Hi, I've got our next product for you. The crews who wash solar arrays for our customers still do it with poles, and they want a robot for it: radio-controlled, battery-powered, driving over the panels and scrubbing them wet. Water comes up a 13 mm hose from their own pump, at up to 10 bar. The wet hose hangs on the robot with about 20 N, and it must never end up under the machine. Count on 200 a year.

A usual module is 992 mm wide and has to come clean in one pass. The robot should do 20 m/min, on wet glass sloping up to 15 degrees, and cross 20 mm gaps and 5 mm steps between modules. It has to stop by itself at the edge of an array, forwards and backwards, and stay put if the radio or the power drops out. Two people lift it onto the roof, so 40 kg at most, and each handhold has to take 200 N. It travels in a small van: no more than 1.4 m wide and 1.3 m long, including whatever holds the hose. Crews have 24 V chargers. We want three hours on a charge at an average draw of 180 W, and a battery that comes out without tools. It works outdoors at up to 35 °C, so make it IP65.

We're a sheet-metal shop with a small machining side. All our welding is done by hand, and the tumbler that takes the sharp edges off only holds pieces up to 300 mm long. Plan around that.

# The design

**What the slope and the glass ask for**

At the 40 kg limit the robot weighs 392 N. A 15 degree slope pulls it back with 392 × sin 15° = 102 N, or 51 N a track. Turning on the spot costs more. With tracks 400 mm long and 448 mm apart and a friction of 0.6, the scrubbing moment is 0.6 × 392 × 0.4 / 4 = 24 N m, or 53 N a track. So one track must pull about 104 N while it turns on the slope.

Four wheels would put about 98 N each on a small patch of glass. Two belts spread the weight along 400 mm a side, so I take those. For the brush, two discs of 500 mm would cover the width, but they need 500 mm of length where a roller's hood needs 165. That would take the robot from 1153 to about 1490 mm, past the van's limit. A second roller at the back would add about 12 kg, which the mass limit doesn't allow. So it is one roller, 130 mm across and 1100 long, in front of the tracks.

**Tracks and their drives**

The belt is a bought T10, 50 wide and 1120 long, with a soft rubber tread. It runs on 32-tooth wheels, so a turn is 320 mm and 75 rpm gives 24 m/min. A rib along its middle runs in grooves in the wheels and rollers and takes the side load. Between the wheels, three bogies a side carry two rollers each and rock 7 degrees. Neighbouring rollers stand 44 or 56 mm apart, so a 20 mm gap never lies under two of them.

The 104 N acts at the belt's pitch radius of 51 mm, which makes 5.3 N m at the driven wheel. A 100 W motor with a 40:1 planetary reducer gives 11 N m rated and 18 peak. Its spring-applied brake of 0.5 N m holds 0.5 × 40 = 20 N m at the wheel without power; the whole robot on the slope needs 102 × 0.051 = 5.2.

Hanging the wheel on the gearmotor's own shaft would load the reducer's bearings on a long lever. Instead each wheel has a stainless shaft in two 6002 bearings, and the rim reaches back over their housing. The belt's middle then lies only 5.5 mm outside the outer bearing's middle. The two drives lie in line across the hull, with about 23 mm between their tails, and that sets the hull's width of 330 mm.

**A thin tub with loads on it**

The hull is a welded tub of 2 mm 5052. It keeps water out, but it is too thin for point loads. Plates of 6 mm 6061 outside its walls carry wheels and bogies. Two 20 mm square cross members and a 16 × 40 front beam tie them together through the walls. A coated, hand-welded tub varies in width, so slotted shims fill the gap at each end of these bars. Screws through the walls have O-rings or bonded seals, or end in blind nuts or in blind threads bedded in sealant.

The handles sit on the fenders. Their pull goes through two screwed tabs at the hull and two hexagon stays from the skirt to the track plate, so the thin hull wall takes only part of it.

**Keeping the brush on the glass**

A head fixed to the hull would lift off or dig in at every step. This one floats on a cross axis, 5 degrees down and 7 up, and rolls 5 degrees each way on a central pin. The brush lies 146 mm ahead of the cross axis, so it can sink 13 mm and rise 18. Side arms with shoulder screws in slots take the steering load and end the roll.

The head weighs about 12 kg, too much to rest on bristles. Two springs carry most of it: 3 mm wire, 26 mm outside, eight working coils, 7.3 N/mm. The right one is compressed by 14 mm and gives 102 N; the left one by 24 mm and gives 175 N. The difference, 73 N at 115 mm, balances the brush motor at the left end. Set screws bring the bristle load to about 25 N. Acetal skids 10 mm over the glass touch before any metal of the head does.

**The brush motor**

A motor in line outside the hood is 130 mm long and would use up the whole width allowance. So a 57 mm motor of 150 W lies inside the roller's octagonal tube, 67 mm across inside, in a 63 mm aluminium cup. At 300 rpm the bristles move at 2 m/s. With 25 N on them and a friction of 0.5 they need 0.8 N m, plus bending and stirring water; the drive gives 4.3. A tapered rubber tyre enters the tube's mouth and drives it wherever it comes to rest. Heat leaves through cup, block and hood. I estimate 73 °C at the case on a 35 °C day at full load, still to be tested.

**Water and hose**

A hose fixed to the tail gets driven over in a turn. A square-tube arm swivels freely on a post and lets the hose go 376 mm behind the belts. The 20 N at 764 mm makes 15.3 N m, which is 20 MPa in the post's 20 mm journal with its 8.5 mm bore. The rotary union on top carries no arm load. Water runs down the post and through hoses to eight fan nozzles, 6 l/min in all at 3 bar, and never enters the hull.

**Power and wiring**

The pack holds 24 × 25 = 600 Wh. It feeds a keyed plug, a 30 A fuse, a contactor and three motor drivers; the motors' peaks add up to 7 + 7 + 12 = 26 A. Loss of radio, or the power button, drops the contactor and sets the brakes. The brush lead has a sealed plug at the hull's front. Four ultrasonic sensors look down for edges.

**Making 200 a year**

Hull, fenders, lids and hood are cut by laser and bent from sheet of 2 or 1.5 mm, then welded and powder-coated. That needs no tooling of its own. Housings and shafts are turned, the housings with their seats for bearings and seal in one chucking. Plates are cut by laser and drilled in jigs. Small pieces go through the tumbler; longer ones get a 0.3 mm chamfer on the mill or router.

Assembly starts with the coated hull, its beams and the track plates. Drives go in from outside as finished cartridges, then wheels, bogies, belts, electronics, fenders with the rear sensors, lids and arm, and last the head. To change a belt, the crew unscrews the rear sensor's bracket from the fender, takes off fender and stays and slides the idler back 16 mm; the hull stays shut.

**Check against the brief**

- One pass over 992 mm: met, with 1100 mm of brush.
- Width 1.4 m: met, 1264 mm over the end studs. Length 1.3 m: met, 1153 mm with the arm trailing.
- Speed: met on the level and uphill, 24 m/min at rated motor speed. Missed downhill, as under Edges; is that acceptable to the buyer?
- Slope: torque and brakes are enough. Grip on wet glass needs a friction of at least tan 15° = 0.27 and is to be tested.
- Gaps and steps: straight on, the geometry clears both; to be tested with the head on. A 5 mm step that runs alongside a belt is cleared too: the wheels' metal flanges are no larger than the rim's 100 mm and pass 58 - 50 = 8 mm over the glass. At 108 mm they would pass only 58 - 54 = 4 mm over it and could touch the step. The rib guides the belt, so they needn't stand out.
- Mass: budgeted at 35 kg, but it may come near 39. To be weighed.
- Handholds: the handles are rated at 40 kg each; the fenders are to be load-tested. The handles' middle lies about level with the centre of mass. With the handles 30 mm further back, the robot would hang nose-down unless gripped at their front ends.
- Three hours: met with a new pack, 600 / 180 = 3.3 h; one that has lost a tenth only just reaches it. A more worn one misses it, so the buyer must say whether it is then replaced or the pack has to be larger. Chargers: the pack is 24 V and has its own charging socket; whether the crews' chargers suit lithium-ion is to be checked.
- Battery without tools: met, with a latch, straps and a plug. The arm has to be swung aside first.
- Hose: the post takes the 20 N, with 20 MPa against a yield of about 205; the lid under it is to be tested, and so is whether the hose stays clear in every turn. In backing, the robot would reach hose lying on the glass after 376 mm, so a spring-driven reel for the array's lower edge goes with each robot and takes in the slack. The robot backs at up to 24 m/min, so the reel has to wind in at least that fast. Its pull adds to the slope's; the grip is to be tested with it. The union's 9 mm tail, the ferrule and the arm's end bush suit a hose 13 mm outside. Hose is mostly sold by its bore, so the buyer must say which the crews have; for a 13 mm bore these pieces and the arm's slot must grow.
- 10 bar: union and spray inlet are rated at 16 bar; the whole line needs a pressure test.
- IP65 and 35 °C: to be tested, the heat at the brush motor above all.
- Holding without radio or power: met by the brakes, as far as the tread grips. If it slips it can fall on someone, so it must work on a safety rope, from a guide arm's eye to a self-retracting load arrester anchored above; a slack rope would get into the brush. Rope and arrester go with each robot. Whether the rope clears the lamp and the head's hose as the robot turns round is to be tested.
- Edges: to be tested, forwards and backwards. The rear sensors sit behind the fenders, 80 mm behind the axle and 6 mm outside the belt. Backing at an angle a to an edge, a sensor is 80 sin a + 6 cos a ahead of the belt at the rear wheel, which is more than nothing at every angle. Under the fender there is only room 53 mm behind the axle and 15 mm inside the belt; from there, at under 16 degrees, the belt's whole width would be over the edge before the sensor is. Straight back at 0.4 m/s, with a friction of 0.3, braking takes 0.4² / (2 × 0.3 × 9.81) = 27 mm on the level but far more downhill, so it must go slower there, forwards too. The board must also let a 20 mm gap pass before it brakes, which adds at least 20 mm: 47 mm on the level, before any delay. A tilt sensor on the board caps the speed downhill. As 0.3 is little more than the 0.27 that the slope itself takes, braking tests on wet glass must set that cap.

One more point stays open: the brush motor puts about 55% of the weight on the left track. At 40 kg the left handle then carries about 0.55 × 392 = 216 N, so its fender must be load-tested to that, not just to 200 N. If the robot pulls to one side on wet glass, weight must move to the right.

Like leads on the board could be swapped among themselves, and a swap in a later repair could defeat the edge stop. So each plug has its own key, a stopped pole where its socket has no pin. Each robot also gets a dry run.

Open points, not yet in the model that follows:

- Release waits for the speed cap downhill, which the braking tests must set.
- It also waits for the buyer's answer on speed, as the brief wants 20 m/min on the slope too, and for those on the hose's size and on worn packs.
- The hose reel, the safety rope and its arrester have yet to be chosen and added. The guide arm and its eye must be worked out for the arrester's braking force.

design.py (build123d, millimetres) builds the pieces and their assembly, and ends with product, the parts list, where each made piece names the folder of its shop programs. Its other words: bodies: what moves as one, the first standing still; joins: how the copies of a body hold; joints: a tree, each at 0 in the pose drawn; stops: copies that meet at the end of a range; couples: gears, screws, belts and cables; followers: pushed along until they touch; rolls: how it runs on the floor; springs: their two ends; cables: drawn only; order: each copy with the way it comes from, and how far; show: about six seconds of the product at work; along: threaded on before the wire is fixed; yearly: how many are made in a year; spec: the ratings, loads, sizes and flows of such a product; drives: what moves each axis; tools: tool points with their payload; tolerances: datums, sizes and fits that matter, by piece. Part 1 of 5:

FILE: design.py
"""Tracked solar panel cleaning robot: two belt tracks, a hooded roller brush and a swivelling hose arm."""
import math

from build123d import *


# It is laid out with x to its right, y forward and the origin on the glass amid the four wheels; STANCE then turns it to drive along +x.
STANCE = Rot(0, 0, -90)
RIGHT, LEFT, FORE, AFT, UP, DOWN = (1, 0, 0), (-1, 0, 0), (0, 1, 0), (0, -1, 0), (0, 0, 1), (0, 0, -1)
SIDES = {"right": 1, "left": -1}

# Threads and fasteners
G14, G14_PITCH = 13.16, 1.337  # ISO 228 G1/4
PITCH = {3: 0.5, 4: 0.7, 5: 0.8, 6: 1, 8: 1.25, 10: 1, G14: G14_PITCH}  # M10 is fine
TAP_DRILL = {3: 2.5, 4: 3.3, 5: 4.2, 6: 5, 8: 6.8, 10: 9, G14: 11.8}
CLEAR = {3: 3.4, 4: 4.5, 5: 5.5, 6: 6.6}
CLINCH_HOLE, STANDOFF_HOLE, RIVET_HOLE, GLAND_HOLE, TAPPING_PILOT = 5.4, 4.2, 3.4, 12.2, 2.3
CAP_SCREWS = [(3, 30), (4, 16), (4, 25), (5, 12), (5, 25), (6, 16), (6, 20), (6, 35)]
HEX_BOLTS = [(5, 16), (5, 40)]  # the belts' tension, which a spanner reaches from the side
BONDED_SEALS = {3: (3.6, 7.5, 1), 4: (4.5, 7, 1), 5: (5.7, 9, 1), 6: (6.7, 11, 1), 10: (10.7, 16, 1.5)}  # bore, outside, thickness
BUTTON_SCREWS = [(3, 6), (3, 8), (4, 6), (4, 8), (4, 10), (4, 12), (5, 12), (6, 16)]
LEAD_IN, PRESS, K5, SLIP = 0.5, 0.01, 0.006, 0.03  # chamfer; on the diameter, a press fit, a small bearing's seat and a sliding fit
EDGE_BREAK = 0.3  # milled on the open cut edges of pieces that are too long to tumble

# Hull and cowls
SHEET, SEAM = 2, 0.25  # sheet, bent at one thickness; gap in a welded corner
HULL_X, HULL_REAR, HULL_FRONT, RIM_TOP = 165, -254, 258, 174.5
FLOOR = 18
DECK = 135
GUTTER_Y, GUTTER_W, GUTTER_FLOOR = -100, 46, 165
NOSE_TOP, NOSE_SLOPE, NOSE_L, NOSE_BOTTOM = (264, 178), 38, 73, 112
NOSE_LIP, NOSE_NOTCH = 12, (36, 23)
ANGLE_W, ANGLE_LEGS, ANGLE_HOLE = 30, (18, 14), 11  # the angles that are welded to the hull
COWL_Y, COWL_X, COWL_R, COWL_BOTTOM, COWL_SCREW_Y = -305, 137, 16, 33, -265
COWL_BRACKET_X, COWL_BRACKET_ROWS, COWL_BRACKET_LIP = 115, (94, 120), 20
BUTTON_Z, BUTTON_HOLE = 83, 19.2
COWL_NOTCH = (12, (101, 111))  # the rear sensors' cables come in here; depth, and from z to z

# Fenders
FENDER_X, FENDER_Y, FENDER_R, DECK_BLEND = 262, 265, 22, 1.5
SKIRT_BOTTOM, SKIRT_END, SKIRT_RISE = 25, 44, (168, 232)  # lower edge in the middle and at the ends; where it rises
FENDER_TABS, FENDER_TAB_W, FENDER_TAB_TOP, FENDER_SCREW_PITCH, FENDER_SCREW_Z = (-233, 236), 30, 151, 15, 144
FENDER_SCREWS = [(y + end * FENDER_SCREW_PITCH / 2, FENDER_SCREW_Z) for y in FENDER_TABS for end in (1, -1)]  # y, z
FENDER_FLANGE_Z, FENDER_FLANGE_Y, BLIND_NUT = 108, (-215, 198), (6, 5)  # the nut's height and thread
FENDER_PEGS, PEG_NECK, PEG_HEAD = [(-160, 114), (10, 114), (134, 114)], (8, 2.5), (16, 5)  # y, z; diameters and lengths
STAYS, STAY_FLATS, STAY_STUD = [(-228, 118), (207, 124)], 10, (16, 5.5)  # the stud's length, and how far it stands out
STAY_EAR = 7.5  # the track plate reaches this far past each stay's axis
GRILLE_AT, GRILLE_SLOT, GRILLE_PITCH, GRILLE_SLOTS = (213, -177), (54, 3.5), 8, 10
HANDLE_AT, HANDLE_HOLES, HANDLE_L = (218, 102), (32, 122), 132  # level with the centre of mass
HANDLE_PIN, HANDLE_GRIP = (6, 7.5), (-24, 11)  # pin from the base's middle; grip from the pin
POD_AT, POD_SIZE, POD_PLATE, POD_H, POD_WALL, POD_SCREW = (214, -83), (62, 58), 1.5, 11.5, 2, 21  # the receiver's cover
POD_CABLE_X, POD_HOLE = 193, 8
POD_LIP, POD_LIP_SCREWS = 9, [(36, 24), (36, -24)]  # the plate stands out on the outer side

# Lids
LID_SHEET, LID_TOP, LID_H, LID_GAP, LID_SPLIT = 1.5, 180, 14, 2, 30
LID_X = HULL_X + LID_GAP + LID_SHEET
BATTERY_LID = (HULL_REAR - LID_GAP - LID_SHEET, GUTTER_Y - LID_SPLIT / 2)
MAIN_LID = (GUTTER_Y + LID_SPLIT / 2, HULL_FRONT + LID_GAP + LID_SHEET)
TAB_ROOT, TAB_TIP, TAB_SHOULDER, TAB_END = 51, 24, -274, -301
LID_SCREW_AT = (-85, -183)  # the small screw on the battery lid
FRONT_TAB_X, FRONT_TAB_Z, FRONT_TAB_L = 120, 162, 16  # the main lid's two front tabs
GASKET_T, GASKET_W = 6, 10  # the rim presses 2 mm into it
HINGE_X, HINGE_L, HINGE_LEAF, HINGE_T, HINGE_KNUCKLE, HINGE_HOLE = 96, 30, 9.5, 1, 5, (9, 6)
LATCH_Z, LATCH_PIN, LATCH_L, LATCH_W, LATCH_RIVETS, LATCH_OPEN = 157, 6, 19, 13, (142, 150), 130
BAIL_FOOT, BAIL_W, BAIL_WIRE = (1.5, -5), 19, 2  # its pivot lies under the lever's and nearer the wall, past dead centre
CATCH_W, CATCH_Z, CATCH_LIP = 12, 164, 3  # the hook
CLEAT_W, CLEAT_PAD, CLEAT_END, CLEAT_SCREW = 36, 3, 248, (10, 14)
LAMP_Y, LAMP_D, LAMP_BASE, LAMP_H, LAMP_THREAD = -2, 48, 16, 50, 22

# Pedestal, swivel and hose arm
SWIVEL_Y = 130
PLINTH_X, PLINTH_Y, PLINTH_T = 60, (91, 187), 15
PLINTH_FOOT, PLINTH_TUNNEL = (70, 2), (39, 57, 9)  # reach and thickness; from x, to x and height
PLINTH_RIVETS = [(side * 64, y) for side in (1, -1) for y in (98, 180)]
PLINTH_TOP = LID_TOP + PLINTH_T
PEDESTAL_X, PEDESTAL_FLANGE, PEDESTAL_TOP = 36, 62, 228
PEDESTAL_SCREWS = [(side * 51, y) for side in (1, -1) for y in (103, 167)]
KNOBS = [(side * 51, 135) for side in (1, -1)]
PLINTH_SCREWS = [(side * 30, y) for side in (1, -1) for y in (101, 177)]
BACKING_SIZE, BACKING_T = (300, 190), 3
POST_D, POST_FLANGE, POST_PCD, POST_BORE, POST_PORT, POST_FLAT = 34, (54, 5), 44, 8.5, 17, (14, 22)  # the flat: from the axis, and its height
ARM_BUSH, ARM_WASHER, SHAFT_CLIP_20 = (20, 23, 11.5, 30), (21, 37, 3), (19, 1.3, 1.2)  # DIN 471
HUB_D, HUB_Z, HUB_H, TANG_L, TANG_SCREWS = 32, 233, 30, 56, (28, 46)
POST_SHOULDER = HUB_Z - 1 - PLINTH_TOP
POST_CLIP = POST_SHOULDER + HUB_H + 2 + ARM_WASHER[2] + 0.4
POST_TOP = POST_CLIP + 3.6
ARM_SIZE, ARM_WALL, ARM_Z, ARM_START, ARM_REACH = 25, 1.5, 248, 17, 764
ARM_SLOT, ARM_SLOT_AT, EDGING = (86, 17), 250, 1  # the slot and its rubber edging
ELBOW_Z, FERRULE_END, SUPPLY_HOSE, HEAD_HOSE, HOSE_GROMMET = 298, 60, 13, 10, 14
HOSE_ARCH, COUPLING_AT, COUPLING_L, COUPLING_GRIP = [(-48, 281, 228), (-12, 338, 222)], 18, 38, 12  # the arm passes over it
HOSE_TAIL = [(0, -647, ARM_Z), (0, -740, 214)]

# Tracks: ISO 17396 T10 belt
WHEEL_Y, WHEEL_Z = 200, 58
BELT_PITCH, WHEEL_TEETH, BELT_W, BELT_X = 10, 32, 50, 224
BELT_TOOTH, WHEEL_GROOVE = (1.75, 2.65, 2.5), (1.95, 3.1, 2.6)  # half widths at tip and root, and depth
TREAD_GROOVE, TREAD_PADS = (3, 2), 56
GUIDE_RIB, RIB_ANGLE, RIB_PLAY, BELT_LANE = (6, 4), 40, 0.5, 24  # K6 tracking guide, amid a toothless lane that the road rollers run on
RIM_D, RIM_BORE, RIM_W, FLANGE_D, WHEEL_PCD, WHEEL_SCREWS = 100, 76, 52, 100, 84, 8  # the rib guides the belt, so the flanges stay within the rim and clear a step alongside
DISC_T, DISC_DISH, DISC_WEB, DISC_HUB, DISC_SINK = 5, 66, 4, 30, (8.5, 2.5)
PLATE_T, PLATE_Y, PLATE_TOP, WINDOW, WINDOW_PITCH, WINDOW_Z = 6, (-262, 256), 104, (66, 30), 80, 78
PLATE_X = HULL_X + PLATE_T
CROSS_Y, CROSS_Z, CROSS_SIZE = 143, 33, 20
BEAM_SIZE, BEAM_ROWS = (16, 40), (99, 117)
BEAM_Y, BEAM_Z = HULL_FRONT - SHEET - BEAM_SIZE[0] / 2, sum(BEAM_ROWS) / 2
SHIM_T, SHIM_W, SHIM_LEG, SHIM_TAIL = 1, 16, 6, 18  # a shim fills the gap at each end of the cross members and the beam
CROSS_X = HULL_X - SHEET - SHIM_T
CROSS_SCREWS, BEAM_SCREWS = [(end * CROSS_Y, CROSS_Z) for end in (-1, 1)], [(BEAM_Y, z) for z in BEAM_ROWS]  # y, z
SCREW_RING, SCREW_RING_SEAT = (8, 1.5), (11.2, 1.15)  # the O-ring round each of these screws; its seat's diameter and depth

# Wheel bearings, along the axle from the track plate's face
WHEEL_BEARING, SEAL = (15, 32, 9), (20, 35, 7)  # 6002; DIN 3760
BORE_CLIP_32, BORE_CLIP_47, SHAFT_CLIP_25 = (33.7, 1.3, 1.2), (49.5, 1.85, 1.75), (23.9, 1.3, 1.2)  # DIN 472, 471: groove, its width, ring
HOUSING_D, DRIVE_D, HOUSING_BOSS, HOUSING_THROAT, HOUSING_PCD, HOUSING_L = 84, 87, 40, 27, 78, 62
DRIVE_FLANGE, IDLER_FLANGE, IDLER_FLOOR, SPIGOT_D, SPIGOT_L, MOTOR_HOLE = 8, 10, 3, 67.5, 5.7, 58
O_RING, O_RING_GAP, CLAMP_RING = (60, 3), 2.3, (68, 15)  # bore and cord; its room between housing and hull; the ring inside the hull
SLEEVE_RING, SLEEVE_GROOVE = (15, 1.5), (17.3, 2)  # the O-ring under the seal sleeve; its groove's diameter and width
BEARING_AT, SPACER_L = 23, 11
CLIP_AT = BEARING_AT + 2 * WHEEL_BEARING[2] + SPACER_L
HUB_AT = CLIP_AT + SPACER_L
RIM_AT = BELT_X - RIM_W / 2 - PLATE_X
DISC_AT = RIM_AT + RIM_W
SHAFT_END = DISC_AT - LEAD_IN
SOCKET_D, SOCKET_AT, SOCKET_FLOOR, SOCKET_RELIEF, SOCKET_DRILL = 22, -3, 17, (16.5, 3), 11.5
SOCKET_PLAY, PILOT_PLAY = 0.05, 0.3  # the gearmotor centres on its shaft before it is screwed tight, and the socket takes its run-out
KEY_L, WHEEL_KEY, MOTOR_KEY = 14, (5, 3, 2.3), (4, 2.5, 1.8)  # DIN 6885: width, depth in the shaft and in the hub
IDLER_SCREWS, TENSION_TRAVEL, TENSION_USED = (28, 58), 18, 7  # drawn with the belt tight; slid right back, the idler lets the belt's rib pass its rim
JACK_Y, JACK_BLOCK, JACK_SCREWS, JACK_L = 130, (12, 30, 12), 18, 40

# Gearmotors and brakes
REDUCER_D, MOTOR_D, MOTOR_PILOT, MOTOR_PCD, MOTOR_SHAFT = 56, 57, (32, 2), 48, (12, 20)
TRACK_MOTOR, TRACK_RATIO = (54, 72), 40  # lengths of reducer and motor
BRUSH_MOTOR, BRUSH_RATIO = (40, 90), 10
MOTOR_COLLAR, MOTOR_END_THREAD, MOTOR_GLAND = (16, 4), 10, (10, 6, 42)  # the brush motor's shaft shoulder and DIN 332 M4; its gland's diameter, distance from the tail, and reach
ROTOR_D, ROTOR_SHAFT, ROTOR_FLAT, MOTOR_KEY_AT = 28, 6, 2.5, 12
BRAKE_D, BRAKE_L, BRAKE_PCD = 46, 25, 40

# Bogies
BOGIES, BOGIE_Z, BOGIE_X, BOGIE_T = (-100, 0, 100), 44, 224, 3
ROLLER_Y, ROLLER_Z, ROLLER_D, ROLLER_L, ROLLER_THROAT = 22, 21.5, 27, 40, 14
ROLLER_TREAD, ROLLER_END = 22, 20  # the tread's width; the ends' diameter, which clears the belt's teeth
ROLLER_BEARING, AXLE_L, AXLE_D = (8, 16, 5), 43, 10  # 688
BOGIE_BUSH, PIVOT_D, PIVOT_SPIGOT = (10, 12, 7, 18), 16, 4  # bore, outside, length, flange
STOP_RISE, STOP_PIN, STOP_HOLE = 20, 6, 11
OUTER_X, OUTER_T, OUTER_SIZE = 250, 4, (236, 44)
BOGIE_SWING = math.degrees(2 * math.asin((STOP_HOLE - STOP_PIN) / 4 / STOP_RISE))

# Brush head
HOOD_X, HOOD_R, END_T, END_BOTTOM = 612, 16, 3, 45
HOOD_REAR, HOOD_FRONT, HOOD_TOP = 345, 510, 138
HOOD = [(HOOD_REAR, 19), (HOOD_REAR, 121), (388, HOOD_TOP), (465, HOOD_TOP), (HOOD_FRONT, 119), (HOOD_FRONT, 50)]
RUBBER_T, BAR_T, BAR_Z, BAR_H, BAR_EDGE, BAR_SCREWS, BAR_PITCH, SQUEEGEE_TIP = 3, 3, 33, 28, 1.4, 10, 133, 308
STRIP_Y, STRIP_H, STRIP_STUDS, FLAP_BOTTOM = (343, 517), 22, (355, 423, 493), 3
SKID_T, SKID_Z, SKID_RAMP = 4, 10, (45, 20)  # behind each end flap
CORNER_STRIP, CORNER_RIVET_X, CORNER_RIVETS = (15, 46), 605, (65, 80, 95)
BRUSH_Y, BRUSH_Z, BRUSH_D = 423, 65, 130  # at its highest setting, where the bristles just touch
SLEEVES, SLEEVE_L, SLEEVE_D, SLEEVE_PLAY, TUFT_ROWS, TUFTS = 10, 110, 82, 0.3, 18, 7
CORE_FLATS, CORE_WALL, CORE_R, CORE_X, CORE_SCREW_X, CORE_STUD_X = 70, 1.5, 3, 566, 554, -552.3  # octagonal roller tube
CORE_INSIDE = CORE_FLATS - 2 * CORE_WALL
BRUSH_BEARING, BRUSH_BEARING_AT, AXLE_SHOULDER, AXLE_GAP, AXLE_FLAT = (25, 47, 12), 62, 31, 1, (8, 10, 1)  # 6005, from the right end plate
BRUSH_HUB_D, BRUSH_HUB_FIT, BRUSH_HUB_L, BRUSH_HUB_FLANGE, BRUSH_HUB_THROAT = 72, CORE_INSIDE - 0.3, 38, 4, 40
BLOCK_T, BLOCK_BOSS, BLOCK_END, BLOCK_SCREW_Y = 15, 40, 16, 50  # the axle block
MOTOR_BLOCK_T, MOTOR_BLOCK_RISE, MOTOR_BLOCK_SINK = 10, 47, (8, 4.5)  # its third screw lies this far over the axis
HEAT_PAD, HEAT_PAD_GAP = (55, 2.5), 2  # between the motor's tail and the block
CARRIER_D, CARRIER_BORE, CARRIER_FOOT, CARRIER_WALL, CARRIER_PCD, CARRIER_NOTCH = 63, 57.3, (76, 33), 5, 66.5, (12, 15)
CARRIER_DEPTH = HEAT_PAD_GAP + sum(BRUSH_MOTOR)
DRIVER_FLATS, DRIVER_R, DRIVER_BOSS, DRIVER_SPAN = 62, 1, 26, (9, 21)  # the drive disc, from the gearmotor's face; its corners can't pass the core's flats
TYRE_FLATS, TYRE_R, TYRE_LAND, TYRE_TAPER = CORE_INSIDE + 0.6, 8, 6, 22
DEPTH_HOLES = (0, 10)  # at each screw of the two blocks; the second lowers a worn brush
SPRAY_Y, SPRAY_Z, SPRAY_PORT = 496, 87, 19  # the port in each end plate, round the spray bar's plug
SPRAY_X, SPRAY_W, SPRAY_TOP, SPRAY_BOTTOM, SPRAY_BORE, SPRAY_PLUG_L = 609, 16, 10, -13, 9, 8
SPRAY_SCREW_Z = (SPRAY_BOTTOM - SPRAY_BORE / 2) / 2
NOZZLES, NOZZLE_PITCH, NOZZLE_SEAT, PORT_THREAD, SPRAY_INLET_X, BULKHEAD_X, BULKHEAD_THREAD = 8, 138, 9, 7, 585, 50, 16
HOSE_CLIPS, CABLE_CLIPS, CABLE_CLIP_Z, CLIP_STUD, HEAD_GROMMET, GROMMET = (240, 440), (-360, -480), 56, 10, (-584, 58), 16
CLIP_REACH, CLIP_BAND, BULKHEAD_DROP, BULKHEAD_TOP, ELBOW_REACH, TUBE_SOCKET, INLET_RISE = 12, 1.2, 13, 16, 26, 16, 12
INLET_Z = SPRAY_Z + SPRAY_TOP + BONDED_SEALS[10][2] + INLET_RISE

# Head mount
ROLL_Z, ROLL, MOUNT_H, MOUNT_ROWS = 80, 5, 54, (95, 65)
HEAD_BEAM = (470, 8, 45)
FLOAT_Y, FLOAT, FLOAT_PIN, FLOAT_BUSH = 277, (-5, 7), (10, 16), (10, 12, 15, 18)  # the cross axis on which the head sinks and rises
LUG_W, LUG_Z, LUG_T, LUG_EAR, LUG_GAP, LUG_SCREW_X = 94, (54, 127), 8, 22, 66, 39
LUG_L = FLOAT_Y - HULL_FRONT + LUG_EAR / 2
KNUCKLE_W, KNUCKLE_L, KNUCKLE_Y = LUG_GAP - 2.4, 24, 268
KNUCKLE_ENDS = [(FLOAT_Y - HULL_FRONT - LUG_T - (FLOAT_Y - KNUCKLE_Y) * math.cos(math.radians(a))) / math.sin(math.radians(a)) for a in FLOAT]  # where its back edges meet the lug
PIN_D, PIN_HEAD, PIN_RECESS, PIN_L, PIN_HOLE, HEAD_BUSH = 16, (22, 4), 4.2, 67, 3.7, (16, 18, 12, 24)
FORK_W, FORK_T, FORK_BLOCK, FORK_GAP, FORK_BEARING, FORK_SCREW_X = 88, 8, (48, 36), 34, 30, 35
FORK_L = HOOD_REAR - KNUCKLE_Y - KNUCKLE_L - 1
CLIP_Y = HOOD_REAR - FORK_L + FORK_BEARING + 6
GUIDE_T, GUIDE_PIN_Y, GUIDE_PIN, GUIDE_PLAY = 12, 321, (10, 30), 2
DOWEL, GUIDE_DOWELS, ROPE_EYE, ROPE_EYE_AT = (3, 16), [(233, 106), (233, 124)], 14, (300, 104)
GUIDE_ARM = [(226, 101, 4), (226, 132, 4), (295, 132, 30), (338, 117, 12), (338, 66, 10), (304, 66, 10), (280, 91, 10), (238, 91, 4)]
BRACKET_T, BRACKET_X, BRACKET_W, BRACKET_L, BRACKET_SCREW_X = 3, 200, 36, 38, 222
GUIDE_SLOT = 2 * ((BRACKET_X + BRACKET_T) * math.tan(math.radians(ROLL)) + GUIDE_PIN[0] / 2 / math.cos(math.radians(ROLL)))
SPRING_X, SPRING_Y, SPRING_D, SPRING_WIRE, SPRING_COILS, SPRING_L = 115, 320, 26, 3, 8, 52  # two springs hold the head level and carry most of it
SPRING_FREE = {"right": 66, "left": 76}  # the left one carries the motor's end
SEAT_T, SEAT_SPIGOT, SEAT_RECESS, SEAT_SCREW = 3, (19.5, 9), (6.2, 5), 25
SPRING_BRACKET_T, SPRING_BRACKET_BACK, SPRING_FOOT = 12, 14, (22, 34)
LEDGE_Z, LEDGE_W, LEDGE_ROWS = 102, 40, (86, 65)

# Electrics
FRONT_SENSOR, REAR_SENSOR = (240, 276), (255, -280)  # ahead of each belt's outer edge; behind each fender, outside the belt
SENSOR_Z, SENSOR_L, SENSOR_FOOT, SENSOR_D, SENSOR_BRACKET_W = 34, 56, 50, 12, 17
FRONT_BRACKET_ROWS, REAR_BRACKET_ROWS, REAR_BRACKET_X = (101, 119), (78, 96), 223  # the rear one's screws lie where the fender's wall is still flat
REAR_GLANDS, FRONT_GLANDS, SOCKET_AT_HULL, VENT_AT = [(70, 85), (-70, 85)], [(146, 60), (-146, 60)], (-146, 34), (48, 42)
RADIO_SOCKET, RADIO_PLUG = (-60, 80), (17, 24)  # y, z under the right fender; the angled plug's height and arm
BATTERY, BATTERY_Y, BATTERY_TRAY_Z, BATTERY_LIP, STRAP_X = (250, 104, 72), -189, 97, 14, 95
BATTERY_PAD, BATTERY_SCREWS = (20, 50, 8), 70
TRAY_SIZE, TRAY_LIP, TRAY_SCREW_X = (284, 324), 12, 120
TRAY_Z = CROSS_Z + CROSS_SIZE / 2
TRAY_TOP = TRAY_Z + SHEET
DRIVERS, DRIVER_Y, DRIVER_HOLES, DRIVER_H = {"left": -80, "brush": 0, "right": 80}, -55, 86, 32
FUSE_AT, CONTACTOR_AT, BUS_AT, UNIT_HOLES = (118, 32), (108, 100), (58, 75), 56
BOARD_AT, BOARD, BOARD_LIFT, BOARD_HOLE = (-55, 88), (140, 80, 1.6, 3), 10, 3.2  # the last of BOARD rounds its corners
BOARD_HOLES = [(x, end * y) for x, y in ((-65, 35), (0, 22), (65, 35)) for end in (1, -1)]
BOARD_POSTS = [(BOARD_AT[0] + x, BOARD_AT[1] + y) for x, y in BOARD_HOLES]
BOARD_PLUGS = {"left driver": (-48, -33), "left brake": (-29, -33), "brush driver": (-10, -33), "right brake": (9, -33), "right driver": (28, -33), "supply": (50, -33),
               "left rear sensor": (-50, 33), "left front sensor": (-34, 33), "right front sensor": (-18, 33), "right rear sensor": (-2, 33),
               "receiver": (14, 33), "lamp": (32, 33), "contactor": (50, 33)}
JST_PITCH = {"XH": 2.5, "VH": 3.96, "PH": 2}  # the supply's plug is a JST VH and the receiver's a PH, so that neither lead fits another's socket; each XH plug has a stopped pole of its own
UNIT_SCREWS = [(x, DRIVER_Y + end * DRIVER_HOLES / 2) for x in DRIVERS.values() for end in (1, -1)] + [(x, y + end * UNIT_HOLES / 2) for x, y in (FUSE_AT, CONTACTOR_AT, BUS_AT) for end in (1, -1)]
PLUG_X, PLUG_Z, PLUG_SIZE, PLUG_PITCH, PLUG_L, PLUG_ENTERS = BATTERY[0] / 2 + 7, 51, (10, 21), 11, 16, 8
TERMINAL_H, CONTACTOR_H, POST_Y, FUSE_WAYS, BUS_PITCH, DRIVER_PLUG_Y = 24, 44, 15, 16, (20, 9), 31
LAMP_STEM, BUTTON_L, BUTTON_TAGS, BUTTON_WIRES, GLAND_H, SOCKET_BACK, HEAD_PLUG_L, SENSOR_CABLE, HEAD_CABLE = 14, 37, 4.75, 3, 21, 18, 48, 4, 6
RED, BLACK, GREY = "red rubber", "black rubber", "grey rubber"

ON_TOP, BELOW = (Align.CENTER, Align.CENTER, Align.MIN), (Align.CENTER, Align.CENTER, Align.MAX)


# ---------------------------------------------------------------- sketch and feature helpers

def aim(point, way, across=None):
    """A place whose z axis points along way."""
    return Location(Plane(point, x_dir=across or (FORE if abs(Vector(way).X) > 0.9 else RIGHT), z_dir=way))


def polar(radius, degrees):
    return radius * math.cos(math.radians(degrees)), radius * math.sin(math.radians(degrees))


def ring_of(diameter, count, start=0):
    return [polar(diameter / 2, start + 360 * k / count) for k in range(count)]


def corners_of(width, height, x=0, y=0):
    return [(x + i * width / 2, y + j * height / 2) for i in (1, -1) for j in (1, -1)]


def outline(points):
    """A face inside straight edges; a third number rounds that corner."""
    if sum(a[0] * b[1] - a[1] * b[0] for a, b in zip(points, points[1:] + points[:1])) < 0:
        points = points[::-1]
    corners = []
    for before, here, after in zip(points[-1:] + points[:-1], points, points[1:] + points[:1]):
        corner, radius = Vector(*here[:2]), sum(here[2:])
        back, on = ((Vector(*p[:2]) - corner).normalized() for p in (before, after))
        half = math.radians(back.get_angle(on)) / 2
        corners.append([corner + back * (radius / math.tan(half)), corner + (back + on).normalized() * (radius / math.sin(half) - radius),
                        corner + on * (radius / math.tan(half))] if radius else [corner])
    edges = [Edge.make_three_point_arc(*c) for c in corners if len(c) > 1]
    edges += [Edge.make_line(a[-1], b[0]) for a, b in zip(corners, corners[1:] + corners[:1]) if (a[-1] - b[0]).length > 1e-6]
    face = Face(Wire.combine(edges)[0])
    return face if face.normal_at().Z > 0 else -face


def folded(line, thickness, radius=None):
    """The section of a bent sheet: line is one of its faces, the metal lies to the left, radius is inside each bend."""
    radius, points = radius or thickness, [Vector(*p) for p in line]
    lefts = [Vector(0, 0, 1).cross(b - a).normalized() for a, b in zip(points, points[1:])]
    near, far = [], []
    for point, a, b in zip(points, lefts[:1] + lefts, lefts + lefts[-1:]):
        other, turn = point + (a + b) * (thickness / (1 + a.dot(b))), a.cross(b).Z
        inner, outer = (radius, radius + thickness) if abs(turn) > 1e-9 else (0, 0)
        near.append((point.X, point.Y, outer if turn > 0 else inner))
        far.append((other.X, other.Y, inner if turn > 0 else outer))
    return outline(near + far[::-1])


def turned(outside, bore=(), lead=LEAD_IN):
    """The half section of a turned piece, from rows of (diameter, from z, to z); ends and mouths get a lead-in."""
    def side(rows, way):
        points = [(d / 2, z) for d, *ends in rows for z in ends]
        (r0, z0), (r1, z1) = points[0], points[-1]
        return [(r0 - way * lead, z0), (r0, z0 + lead), *points[1:-1], (r1, z1 - lead), (r1 - way * lead, z1)]
    inside = side(bore, -1) if bore else [(0, outside[0][1]), (0, outside[-1][2])]
    return Plane.XZ * outline(side(outside, 1) + inside[::-1])


def block(x, y, z, mode=Mode.ADD):
    """A box between two values of x, y and z."""
    with Locations((sum(x) / 2, sum(y) / 2, sum(z) / 2)):
        Box(*(abs(b - a) for a, b in (x, y, z)), mode=mode)


def rod(diameter, start, end, mode=Mode.ADD):
    with Locations((0, 0, (start + end) / 2)):
        Cylinder(diameter / 2, abs(end - start), mode=mode)


def hexagon(flats, start, end, mode=Mode.ADD):
    extrude(Plane.XY.offset(start) * outline(ring_of(flats / math.cos(math.pi / 6), 6)), end - start, dir=UP, mode=mode)


def holes(points, way, diameter, depth):
    """Holes that start at the points, on a face that looks along way."""
    with Locations(*[aim(p, way) for p in points]):
        Cylinder(diameter / 2, depth, align=BELOW, mode=Mode.SUBTRACT)


def tapped(points, way, size, depth):
    """Blind threads, drilled three pitches deeper."""
    core, deep = TAP_DRILL[size] / 2, depth + 3 * PITCH[size]
    section = outline([(0, 0), (size / 2, 0), (size / 2, -depth), (core, -depth), (core, -deep), (0, -deep - core / math.tan(math.radians(59)))])
    with Locations(*[aim(p, way) for p in points]):
        add(Solid.revolve(Plane.XZ * section, 360, Axis.Z), mode=Mode.SUBTRACT)


def slot(length, width):
    """A round-ended slot along x, by its length over all."""
    return outline([(-length / 2, -width / 2, width / 2), (length / 2, -width / 2, width / 2), (length / 2, width / 2, width / 2), (-length / 2, width / 2, width / 2)])


def rounded(width, height, radius):
    return outline([(-width / 2, -height / 2, radius), (width / 2, -height / 2, radius), (width / 2, height / 2, radius), (-width / 2, height / 2, radius)])


def octagon(flats, radius):
    """Its flats look along the axes."""
    return outline([(x, y, radius) for x, y in ring_of(flats / math.cos(math.pi / 8), 8, 22.5)])


def tray(half, rear, front, base, side_to, end_to, t):
    """Four flanges bent from a base whose outer face lies at z = base; the side flanges overlap the ends.
    The corners and their reliefs are welded shut and ground; the beads are left out"""
    way = 1 if side_to > base else -1
    across = [(-half, side_to), (-half, base), (half, base), (half, side_to)][::way]
    along = [(rear, end_to), (rear, base), (front, base), (front, end_to)][::way]
    extrude(Plane.XZ.offset(-rear - 2 * t) * folded(across, t), front - rear - 4 * t, dir=FORE)
    extrude(Plane.YZ.offset(2 * t - half) * folded(along, t), 2 * half - 4 * t, dir=RIGHT)
    for side in (1, -1):
        block((side * half, side * (half - t)), (rear + SEAM, front - SEAM), (base + way * 3 * t, side_to))
    for end in ((rear, rear + t), (front - t, front)):
        block((t + SEAM - half, half - t - SEAM), end, (base + way * 3 * t, end_to))


def keyway(key, diameter, middle, length):
    """A key seat on the +x side of a shaft."""
    extrude(Plane((diameter / 2 - key[1], 0, middle), x_dir=UP, z_dir=RIGHT) * slot(length, key[0]), key[0], dir=RIGHT, mode=Mode.SUBTRACT)


def hub_keyway(key, diameter, start, end):
    block((0, diameter / 2 + key[2]), (-key[0] / 2, key[0] / 2), (start, end), Mode.SUBTRACT)


NOSE = Plane((0, *NOSE_TOP), x_dir=RIGHT, z_dir=(0, *polar(1, 90 - NOSE_SLOPE)))  # the nose cowl's face; y runs down it
SHOULDER_WAY = Vector(0, HOOD[2][0] - HOOD[1][0], HOOD[2][1] - HOOD[1][1]).normalized()
SHOULDER = Plane((0, (HOOD[1][0] + HOOD[2][0]) / 2, (HOOD[1][1] + HOOD[2][1]) / 2), x_dir=RIGHT, z_dir=Vector(RIGHT).cross(SHOULDER_WAY))  # the hood's rear shoulder


def on(plane, *point):
    return tuple(plane.from_local_coords(point))


HOSE_FOOT = on(SHOULDER, BULKHEAD_X, 0, 40)  # the head hose turns down into the hood here


# ---------------------------------------------------------------- hull, cowls and fenders

def housing_screws():
    return [(u - WHEEL_Y, v + WHEEL_Z) for u, v in ring_of(HOUSING_PCD, 4, 45)]


def make_hull():
    """The watertight tub."""
    with BuildPart() as hull:
        tray(HULL_X, HULL_REAR, HULL_FRONT, FLOOR, RIM_TOP, RIM_TOP, SHEET)
        extrude(Plane.YZ * Pos(GUTTER_Y, GUTTER_FLOOR + LID_H) * rounded(GUTTER_W - 2 * SHEET, 2 * LID_H, SHEET), HULL_X, both=True, mode=Mode.SUBTRACT)  # the gutter drains here
        frame_screws = CROSS_SCREWS + BEAM_SCREWS + [(y, BOGIE_Z) for y in BOGIES]
        for diameter, places in ((MOTOR_HOLE, [(-WHEEL_Y, WHEEL_Z)]), (CLEAR[5], housing_screws()), (CLEAR[6], frame_screws), (CLEAR[4], FENDER_PEGS), (CLINCH_HOLE, FENDER_SCREWS)):
            holes([(HULL_X, y, z) for y, z in places], RIGHT, diameter, 2 * HULL_X)
        holes([(HULL_X, *RADIO_SOCKET)], RIGHT, GLAND_HOLE, SHEET)
        for diameter, places in ((GLAND_HOLE, REAR_GLANDS + [(0, BUTTON_Z)]), (RIVET_HOLE, [(0, z) for z in LATCH_RIVETS]),
                                 (CLEAR[4], [(side * COWL_BRACKET_X, z) for side in (1, -1) for z in COWL_BRACKET_ROWS])):
            holes([(x, HULL_REAR, z) for x, z in places], AFT, diameter, SHEET)
        for diameter, places in ((GLAND_HOLE, FRONT_GLANDS + [VENT_AT, SOCKET_AT_HULL]),
                                 (CLEAR[6], [(side * LUG_SCREW_X, z) for side in (1, -1) for z in BEAM_ROWS]),
                                 (CLEAR[5], [(side * SPRING_X, z) for side in (1, -1) for z in BEAM_ROWS])):
            holes([(x, HULL_FRONT, z) for x, z in places], FORE, diameter, SHEET)
    return hull.part


def make_clamp_ring():
    """Inside the hull; the drive housing's screws end in it, and clamp wall and track plate all round the O-ring."""
    size, thickness = CLAMP_RING
    with BuildPart() as ring:
        extrude(rounded(size, size, 6), thickness, dir=UP)
        Hole(MOTOR_HOLE / 2)
        tapped([(x, y, thickness) for x, y in ring_of(HOUSING_PCD, 4, 45)], UP, 5, 10.2)
    return ring.part


def hinge_rivets():
    return [side * HINGE_X + end * HINGE_HOLE[0] for side in (1, -1) for end in (1, -1)]


def make_gutter():
    """The channel between the lids; it ties the hull's sides and carries the hinges."""
    half, lip, reach = GUTTER_W / 2, RIM_TOP - GUTTER_FLOOR, LID_SPLIT / 2 - HINGE_KNUCKLE / 2 - HINGE_HOLE[1]
    with BuildPart() as gutter:
        extrude(Plane.YZ * folded([(-half, lip), (-half, -SHEET), (half, -SHEET), (half, lip)], SHEET), HULL_X - SHEET, both=True)
        holes([(x, end * reach, 0) for x in hinge_rivets() for end in (1, -1)], UP, RIVET_HOLE, SHEET)
    return gutter.part


def make_nose_cowl():
    """The sloping cover over the head mount; a lip stiffens its lower edge."""
    lid_edge, depth, flat = LID_TOP - LID_H - 2, 80, NOSE_L - 2 * SHEET
    top, tip = on(NOSE, 0, 0, -2 * SHEET)[1:], on(NOSE, 0, flat, -2 * SHEET)[1:]
    heel = (tip[0] - (tip[1] - NOSE_BOTTOM) * math.tan(math.radians(NOSE_SLOPE)), NOSE_BOTTOM)
    with BuildPart() as cowl:
        extrude(NOSE.location * Plane.XZ.location * folded([(HULL_X, -3 * SHEET), (HULL_X, 0), (-HULL_X, 0), (-HULL_X, -3 * SHEET)], SHEET), flat, dir=NOSE.y_dir)
        extrude(NOSE.location * Plane.YZ.location * folded([(NOSE_L, -NOSE_LIP), (NOSE_L, 0), (flat - SHEET, 0)], SHEET), HULL_X - 3 * SHEET, both=True)
        for side in (1, -1):  # the main lid's tabs come through here
            extrude(NOSE.location * Pos(side * FRONT_TAB_X, 0) * rounded(NOSE_NOTCH[0], 2 * NOSE_NOTCH[1], 4), SHEET, both=True, mode=Mode.SUBTRACT)
        for x in (-HULL_X, HULL_X - SHEET):  # the cheeks reach back to the hull
            extrude(Plane.YZ.offset(x) * outline([top, tip, heel, (HULL_FRONT - SEAM, NOSE_BOTTOM), (HULL_FRONT - SEAM, lid_edge), (top[0], lid_edge)]), SHEET, dir=RIGHT)
        block((-HULL_X, HULL_X), (HULL_FRONT - depth, top[0]), (lid_edge, LID_TOP), Mode.SUBTRACT)  # room for the lid's flange
        holes([on(NOSE, side * CLEAT_SCREW[0], CLEAT_SCREW[1], 0) for side in (1, -1)], NOSE.z_dir, CLINCH_HOLE, SHEET)
    return cowl.part


def make_hull_angle():
    """Its back lies on y = 0 and its seat on z = 0. Four carry the battery tray, and two take the main lid's screws."""
    with BuildPart() as angle:
        extrude(Plane.YZ * folded([(ANGLE_LEGS[0], 0), (0, 0), (0, -ANGLE_LEGS[1])], SHEET), ANGLE_W / 2, both=True)
        holes([(0, ANGLE_HOLE, 0)], UP, CLINCH_HOLE, SHEET)
    return angle.part


def cowl_line():
    return [(SEAM - HULL_X, -FENDER_Y - 1), (-COWL_X, COWL_Y), (COWL_X, COWL_Y), (HULL_X - SEAM, -FENDER_Y - 1)]


def make_rear_cowl():
    with BuildPart() as cowl:
        extrude(Plane.XY.offset(COWL_BOTTOM) * folded(cowl_line(), SHEET, COWL_R), DECK - SHEET - COWL_BOTTOM, dir=UP)
        holes([(0, COWL_Y, BUTTON_Z)], AFT, BUTTON_HOLE, SHEET)
        block((-HULL_X, HULL_X), (-FENDER_Y - COWL_NOTCH[0], SHEET - FENDER_Y), COWL_NOTCH[1], Mode.SUBTRACT)  # open to the front, so that the cowl slides on over the cables
    return cowl.part


def deck_rim(sheet, z, inner):
    """The edges of a deck's top face that lie over its welded wall; inner tells the others by their middles."""
    top = max((face for face in sheet.faces().filter_by(Plane.XY) if abs(face.center().Z - z) < 0.01), key=lambda face: face.area)
    return [edge for edge in top.outer_wire().edges() if not inner(edge @ 0.5)]


def rear_deck_sheet():
    """As cut, and the edges that are then rounded."""
    a, b, c, d = cowl_line()
    with BuildPart() as deck:
        extrude(outline([(a[0], HULL_REAR), a, (*b, COWL_R + SHEET), (*c, COWL_R + SHEET), d, (d[0], HULL_REAR)]), SHEET, dir=UP)
        holes([(side * COWL_BRACKET_X, COWL_SCREW_Y, SHEET) for side in (1, -1)], UP, CLEAR[4], SHEET)
    return deck.part, deck_rim(deck.part, SHEET, lambda middle: middle.Y > a[1])


def blended(sheet, rim):
    with BuildPart() as deck:
        add(sheet)
        fillet([edge for edge in deck.edges() if any((edge @ 0.5 - other @ 0.5).length < 0.01 for other in rim)], DECK_BLEND)
    return deck.part


def make_rear_deck():
    return blended(*rear_deck_sheet())


def fender_sheet(side):
    """A fender's top as bent, and the edges that are then rounded. Its flange drops over three pegs on the hull, and two tabs are screwed on from outside."""
    root, under, (rear, front) = HULL_X + 2 * SHEET, DECK - SHEET, FENDER_FLANGE_Y
    (a, b), (c, d) = ((y - FENDER_TAB_W / 2, y + FENDER_TAB_W / 2) for y in FENDER_TABS)
    edge, relief, gap = HULL_X + SEAM, root + 1, rear - b
    inner = [(edge, FENDER_Y, d + gap), (relief, d + gap, d), (root, d, c), (relief, c, c - gap), (edge, c - gap, front + gap), (relief, front + gap, front),
             (root, front, rear), (relief, rear, b), (root, b, a), (relief, a, a - gap), (edge, a - gap, -FENDER_Y)]
    with BuildPart() as top:
        extrude(Plane.XY.offset(under) * outline([(FENDER_X, -FENDER_Y, FENDER_R), (FENDER_X, FENDER_Y, FENDER_R)] + [(x, y) for x, *ends in inner for y in ends]), SHEET, dir=UP)
        extrude(Plane.XZ.offset(-rear) * folded([(root + SHEET, DECK), (HULL_X, DECK), (HULL_X, FENDER_FLANGE_Z)], SHEET), front - rear, dir=FORE)
        for y in FENDER_TABS:
            extrude(Plane.XZ.offset(-y) * folded([(HULL_X, FENDER_TAB_TOP), (HULL_X, under), (root + SHEET, under)], SHEET), FENDER_TAB_W / 2, both=True)
        for y, z in FENDER_PEGS:
            extrude(Plane.YZ.offset(HULL_X) * Pos(y, FENDER_FLANGE_Z) * Rot(0, 0, 90) * slot(2 * (z - FENDER_FLANGE_Z) + PEG_NECK[0] + 1, PEG_NECK[0] + 1), SHEET, dir=RIGHT, mode=Mode.SUBTRACT)
        with BuildSketch(Plane.XY.offset(under)):
            with Locations(GRILLE_AT), GridLocations(0, GRILLE_PITCH, 1, GRILLE_SLOTS):
                SlotOverall(*GRILLE_SLOT)
        extrude(amount=SHEET, mode=Mode.SUBTRACT)
        holes([(x, y, DECK) for x, y in corners_of(*HANDLE_HOLES, *HANDLE_AT)], UP, CLINCH_HOLE, SHEET)
        holes([(HULL_X, y, z) for y, z in FENDER_SCREWS], LEFT, 5, SHEET)
        if side > 0:
            holes([(POD_AT[0] + x, POD_AT[1] + y, DECK) for x, y in [(0, POD_SCREW), (0, -POD_SCREW)] + POD_LIP_SCREWS], UP, CLEAR[3], SHEET)
            holes([(POD_CABLE_X, POD_AT[1], DECK)], UP, POD_HOLE, SHEET)
        else:
            mirror(about=Plane.YZ, mode=Mode.REPLACE)
    return top.part, deck_rim(top.part, DECK, lambda middle: abs(middle.X) < relief + 1)


def make_right_fender_top():
    return blended(*fender_sheet(1))


def make_left_fender_top():
    return blended(*fender_sheet(-1))


def skirt(side):
    inner, outer = SKIRT_RISE
    with BuildPart() as wall:
        line = [(HULL_X, -FENDER_Y), (FENDER_X, -FENDER_Y), (FENDER_X, FENDER_Y), (PLATE_X + GUIDE_T + 1, FENDER_Y)]
        extrude(Plane.XY.offset(SKIRT_END) * folded(line, SHEET, FENDER_R - SHEET), DECK - SHEET - SKIRT_END, dir=UP)
        extrude(Plane.YZ.offset(FENDER_X - SHEET) * outline([(-outer, SKIRT_END), (-inner, SKIRT_BOTTOM, 60), (inner, SKIRT_BOTTOM, 60), (outer, SKIRT_END)]), SHEET, dir=RIGHT)
        extrude(Plane.XZ.offset(FENDER_Y - SHEET) * outline([(HULL_X, SKIRT_END), (HULL_X, COWL_BOTTOM), (BELT_X - BELT_W / 2, COWL_BOTTOM), (FENDER_X - FENDER_R - 4, SKIRT_END)]), SHEET, dir=AFT)
        holes([(FENDER_X, y, z) for y, z in STAYS], RIGHT, CLEAR[4], SHEET)
        holes([(REAR_BRACKET_X, -FENDER_Y, z) for z in REAR_BRACKET_ROWS], AFT, CLINCH_HOLE, SHEET)
        if side < 0:
            mirror(about=Plane.YZ, mode=Mode.REPLACE)
    return wall.part


def make_right_skirt():
    return skirt(1)


def make_left_skirt():
    return skirt(-1)


def make_fender_stay():
    """It takes the handle's pull from the skirt to the track plate; a spanner screws it in from outside, once the belt is on."""
    length = FENDER_X - PLATE_X - SHEET
    with BuildPart() as stay:
        hexagon(STAY_FLATS, 0, length)
        tapped([(0, 0, length)], UP, 4, 12)
        tapped([(0, 0, 0)], DOWN, 5, 12)
    return stay.part


def make_fender_peg():
    (neck, gap), (head, high) = PEG_NECK, PEG_HEAD
    with BuildPart() as peg:
        revolve(turned([(neck, 0, gap), (head, gap, gap + high)]), Axis.Z)
        holes([(0, 0, 0)], DOWN, 4, gap + high)
    return peg.part


def make_receiver_plate():
    with BuildPart() as plate:
        extrude(Pos(POD_LIP / 2, 0) * rounded(POD_SIZE[0] + POD_LIP, POD_SIZE[1], 4), POD_PLATE, dir=UP)
        holes([(x, y, POD_PLATE) for x, y in [(0, POD_SCREW), (0, -POD_SCREW)] + POD_LIP_SCREWS], UP, CLEAR[3], POD_PLATE)
        holes([(POD_CABLE_X - POD_AT[0], 0, POD_PLATE)], UP, POD_HOLE, POD_PLATE)
    return plate.part

def make_receiver_cover():
    width, length = POD_SIZE
    with BuildPart() as cover:
        extrude(rounded(width - 2, length - 2, 3), POD_H / 2, dir=UP)
        extrude(Plane.XY.offset(POD_H / 2) * rounded(width, length, 4), POD_H / 2, dir=UP)
        fillet(cover.faces().sort_by(Axis.Z)[-1].edges(), 1.5)
        extrude(rounded(width - 2 - 2 * POD_WALL, length - 2 - 2 * POD_WALL, 2), POD_H - POD_WALL, dir=UP, mode=Mode.SUBTRACT)
        with Locations((0, POD_SCREW), (0, -POD_SCREW)):
            Cylinder(3.5, POD_H - POD_WALL, align=ON_TOP)
            Cylinder(TAPPING_PILOT / 2, POD_H - POD_WALL, align=ON_TOP, mode=Mode.SUBTRACT)
    return cover.part


def make_cowl_bracket():
    """Its back lies on y = 0, and its lip carries the rear deck."""
    top = DECK - SHEET
    with BuildPart() as bracket:
        extrude(Plane.YZ * folded([(COWL_BRACKET_LIP, top), (0, top), (0, COWL_BRACKET_ROWS[0] - 8)], SHEET), ANGLE_W / 2, both=True)
        holes([(0, 0, z) for z in COWL_BRACKET_ROWS], AFT, CLINCH_HOLE, SHEET)
        holes([(0, HULL_REAR - COWL_SCREW_Y, top)], UP, CLINCH_HOLE, SHEET)
    return bracket.part


def sensor_bracket(rows, out, aside=0):
    """Its back lies on y = 0; the foot holds an edge sensor this far out, and the screws lie this far aside of it."""
    with BuildPart() as bracket:
        extrude(Plane.YZ.offset(aside / 2) * folded([(0, rows[1] + 7), (0, SENSOR_FOOT), (out + 9, SENSOR_FOOT)], SHEET), (SENSOR_BRACKET_W + abs(aside)) / 2, both=True)
        holes([(0, out, SENSOR_FOOT)], DOWN, SENSOR_D + 0.2, SHEET)
        holes([(aside, 0, z) for z in rows], AFT, CLEAR[4], SHEET)
    return bracket.part


def make_right_rear_sensor_bracket():
    return sensor_bracket(REAR_BRACKET_ROWS, -FENDER_Y - REAR_SENSOR[1], REAR_SENSOR[0] - REAR_BRACKET_X)


def make_left_rear_sensor_bracket():
    return sensor_bracket(REAR_BRACKET_ROWS, -FENDER_Y - REAR_SENSOR[1], REAR_BRACKET_X - REAR_SENSOR[0])


def make_front_sensor_bracket():
    return sensor_bracket(FRONT_BRACKET_ROWS, FRONT_SENSOR[0] - PLATE_X - GUIDE_T)


def make_cross_member():
    with BuildPart() as bar:
        Box(2 * CROSS_X, CROSS_SIZE, CROSS_SIZE)
        for side in (1, -1):
            tapped([(side * CROSS_X, 0, 0)], (side, 0, 0), 6, 14)
            tapped([(side * TRAY_SCREW_X, 0, CROSS_SIZE / 2)], UP, 4, 10)
    return bar.part


def make_front_beam():
    """It takes the head's loads from the lug, the springs and the guide arms to the track plates."""
    rows = [z - BEAM_Z for z in BEAM_ROWS]
    with BuildPart() as beam:
        Box(2 * CROSS_X, *BEAM_SIZE)
        for side in (1, -1):
            tapped([(side * CROSS_X, 0, z) for z in rows], (side, 0, 0), 6, 16)
            tapped([(side * LUG_SCREW_X, BEAM_SIZE[0] / 2, z) for z in rows], FORE, 6, 10)
            tapped([(side * SPRING_X, BEAM_SIZE[0] / 2, z) for z in rows], FORE, 5, 10.5)
    return beam.part


def make_frame_shim():
    """Slid in astride a screw's hole. It is cut from 0.6, 0.8, 1 and 1.2 sheet, and picked to suit the coated tub; the usual one is drawn."""
    with BuildPart() as shim:
        extrude(Pos((SHIM_TAIL - SHIM_LEG) / 2, 0) * rounded(SHIM_TAIL + SHIM_LEG, SHIM_W, 2), SHIM_T, dir=UP)
        extrude(Pos(-SHIM_LEG, 0) * slot(2 * SHIM_LEG + CLEAR[6], CLEAR[6]), SHIM_T, dir=UP, mode=Mode.SUBTRACT)
    return shim.part


def battery_tray_screws(y=0):
    return corners_of(2 * (HULL_X - SHEET - ANGLE_HOLE), BATTERY_SCREWS, 0, y)


def make_battery_tray():
    half = BATTERY[1] / 2 + 2 * SHEET
    with BuildPart() as pan:
        extrude(Plane.YZ * folded([(-half, BATTERY_LIP), (-half, 0), (half, 0), (half, BATTERY_LIP)], SHEET), HULL_X - 3 * SHEET - 1, both=True)
        holes([(x, y, SHEET) for x, y in battery_tray_screws()], UP, CLEAR[5], SHEET)  # wide, for the welded angles' scatter
    return pan.part


def make_battery_pad():
    """One at each end keeps the battery from sliding."""
    with BuildPart() as pad:
        extrude(rounded(*BATTERY_PAD[:2], 2), BATTERY_PAD[2], dir=UP)
    return pad.part


def make_electronics_tray():
    half = TRAY_SIZE[0] / 2
    with BuildPart() as pan:
        extrude(Plane.XZ * folded([(-half, TRAY_LIP), (-half, 0), (half, 0), (half, TRAY_LIP)], SHEET), TRAY_SIZE[1] / 2, both=True)
        for diameter, places in ((CLEAR[4], corners_of(2 * TRAY_SCREW_X, 2 * CROSS_Y)), (CLINCH_HOLE, UNIT_SCREWS), (STANDOFF_HOLE, BOARD_POSTS)):
            holes([(x, y, SHEET) for x, y in places], UP, diameter, SHEET)
    return pan.part


def make_controller_board():
    with BuildPart() as board:
        extrude(rounded(*BOARD[:2], BOARD[3]), BOARD[2], dir=UP)
        holes([(x, y, BOARD[2]) for x, y in BOARD_HOLES], UP, BOARD_HOLE, BOARD[2])
    return board.part


# ---------------------------------------------------------------- lids, pedestal and hose arm

HINGE_Z = GUTTER_FLOOR + HINGE_KNUCKLE / 2


def make_battery_lid():
    rear, front = BATTERY_LID
    root = rear + 2 * LID_SHEET + 1
    with BuildPart() as lid:
        tray(LID_X, rear, front, 0, -LID_H, -LID_H, LID_SHEET)
        block((-TAB_ROOT - LID_SHEET, TAB_ROOT + LID_SHEET), (rear, root), (-LID_H, 0), Mode.SUBTRACT)  # the flange stops beside the pull tab
        half = [(TAB_ROOT, root), (TAB_ROOT, TAB_SHOULDER, 12), (TAB_TIP, TAB_END, 12)]
        extrude(outline(half + [(-x, *rest) for x, *rest in half[::-1]]), LID_SHEET, dir=DOWN)
        holes([(x, front, HINGE_Z + HINGE_HOLE[1] - LID_TOP) for x in hinge_rivets()], FORE, RIVET_HOLE, LID_SHEET)
        holes([(*LID_SCREW_AT, 0)], UP, CLEAR[3], LID_SHEET)
    return lid.part


def make_lid_catch():
    """Welded in under the pull tab, it carries the lid's rear flange right across; the latch's bail lies in its hook."""
    rear, under, t = BATTERY_LID[0], LID_TOP - LID_SHEET, LID_SHEET
    tangent = 2 * t / math.tan(math.radians(22.5))
    corner = Vector(rear + t, CATCH_Z + t - tangent)
    tip = corner + Vector(*polar(tangent + CATCH_LIP, 135))
    with BuildPart() as catch:
        extrude(Plane.YZ * folded([(tip.X, tip.Y), (corner.X, corner.Y), (corner.X, under)], t), CATCH_W / 2, both=True)
        block((SEAM - TAB_ROOT - t, TAB_ROOT + t - SEAM), (rear, rear + t), (LID_TOP - LID_H + 0.5, under))
    return catch.part


def make_main_lid():
    with BuildPart() as lid:
        tray(LID_X, *MAIN_LID, 0, -LID_H, -LID_H, LID_SHEET)
        holes([(x, MAIN_LID[0], HINGE_Z + HINGE_HOLE[1] - LID_TOP) for x in hinge_rivets()], AFT, RIVET_HOLE, LID_SHEET)
        front, top = MAIN_LID[1], FRONT_TAB_Z + LID_SHEET - LID_TOP
        for x in (FRONT_TAB_X, -FRONT_TAB_X):  # screwed down, the tabs set the gasket's squeeze
            extrude(Plane.YZ.offset(x) * folded([(front + FRONT_TAB_L, top), (front, top), (front, 2 - LID_H)], LID_SHEET), ANGLE_W / 2, both=True)
            holes([(x, HULL_FRONT + ANGLE_HOLE, top)], UP, CLEAR[5], LID_SHEET)
        holes([(0, LAMP_Y, 0)], UP, LAMP_THREAD + 0.5, LID_SHEET)
        holes([(x, y, 0) for x, y in PLINTH_SCREWS], UP, CLEAR[5], LID_SHEET)
        holes([(x, y, 0) for x, y in PLINTH_RIVETS], UP, RIVET_HOLE, LID_SHEET)
    return lid.part


def gasket(rear, front):
    """A foam frame that overlaps the rim between these two values of y by 1 mm."""
    width, length = 2 * HULL_X + 2, front - rear + 2
    with BuildPart() as frame:
        with BuildSketch():
            with Locations((0, (rear + front) / 2)):
                RectangleRounded(width, length, 1)
                RectangleRounded(width - 2 * GASKET_W, length - 2 * GASKET_W, 4, mode=Mode.SUBTRACT)
        extrude(amount=GASKET_T)
    return frame.part


def make_battery_lid_gasket():
    return gasket(HULL_REAR, GUTTER_Y - GUTTER_W / 2 + SHEET)


def make_main_lid_gasket():
    return gasket(GUTTER_Y + GUTTER_W / 2 - SHEET, HULL_FRONT)


def make_lid_cleat():
    """It keeps the middle of the main lid's front edge from bowing up."""
    z = LID_TOP + CLEAT_PAD
    knee = (NOSE_TOP[0] - (z - NOSE_TOP[1]) / math.tan(math.radians(NOSE_SLOPE)), z)
    with BuildPart() as cleat:
        extrude(Plane.YZ * folded([(CLEAT_END - 4, z), knee, on(NOSE, 0, CLEAT_SCREW[1] + 8, 0)[1:]], SHEET), CLEAT_W / 2, both=True)
        holes([on(NOSE, side * CLEAT_SCREW[0], CLEAT_SCREW[1], SHEET) for side in (1, -1)], NOSE.z_dir, CLEAR[4], SHEET)
    return cleat.part


def make_cleat_pad():
    with BuildPart() as pad:
        extrude(rounded(CLEAT_W - 2, 10, 1), CLEAT_PAD, dir=UP)
    return pad.part


def make_pedestal_plinth():
    (reach, foot), (inner, outer, high) = PLINTH_FOOT, PLINTH_TUNNEL
    with BuildPart() as plinth:
        block((-PLINTH_X, PLINTH_X), PLINTH_Y, (0, PLINTH_T))
        block((-reach, reach), PLINTH_Y, (0, foot))
        for side in (1, -1):
            block((side * inner, side * outer), PLINTH_Y, (0, high), Mode.SUBTRACT)
        holes([(x, y, PLINTH_T) for x, y in PEDESTAL_SCREWS + KNOBS], UP, 4, PLINTH_T)
        holes([(x, SWIVEL_Y + y, PLINTH_T) for x, y in ring_of(POST_PCD, 4, 45)], UP, 4, PLINTH_T)
        holes([(x, y, foot) for x, y in PLINTH_RIVETS], UP, RIVET_HOLE, foot)
        tapped([(x, y, 0) for x, y in PLINTH_SCREWS], DOWN, 5, 9.5)
    return plinth.part


def make_swivel_post():
    """The arm turns on it, so that the rotary union on its top carries only the hose; the water runs down it to a side port."""
    (flange, foot), (flat, high), journal, groove = POST_FLANGE, POST_FLAT, ARM_BUSH[0] - SLIP, POST_CLIP + SHAFT_CLIP_20[1]
    core, floor = POST_BORE / 2, POST_PORT - 2
    with BuildPart() as post:
        revolve(turned([(flange, 0, foot), (POST_D, foot, POST_SHOULDER), (journal, POST_SHOULDER, POST_CLIP), (SHAFT_CLIP_20[0], POST_CLIP, groove), (journal, groove, POST_TOP)]), Axis.Z)
        revolve(Plane.XZ * outline([(0, POST_TOP), (core, POST_TOP), (core, floor), (0, floor - core / math.tan(math.radians(59)))]), Axis.Z, mode=Mode.SUBTRACT)
        block((-POST_D, POST_D), (flat, POST_D), (POST_PORT - high / 2, POST_PORT + high / 2), Mode.SUBTRACT)
        tapped([(0, 0, POST_TOP)], UP, G14, 11.5)
        tapped([(0, flat, POST_PORT)], FORE, G14, 9.2)
        holes([(x, y, foot) for x, y in ring_of(POST_PCD, 4, 45)], UP, CLEAR[4], foot)
    return post.part


def make_pedestal_backing():
    """Bonded under the lid, it takes the arm's moment out to the rim."""
    with BuildPart() as plate:
        extrude(Pos(0, sum(PLINTH_Y) / 2) * rounded(*BACKING_SIZE, 10), BACKING_T, dir=UP)
        holes([(x, y, BACKING_T) for x, y in PLINTH_SCREWS], UP, CLEAR[5], BACKING_T)
        holes([(x, y, BACKING_T) for x, y in PLINTH_RIVETS], UP, RIVET_HOLE, BACKING_T)
    return plate.part
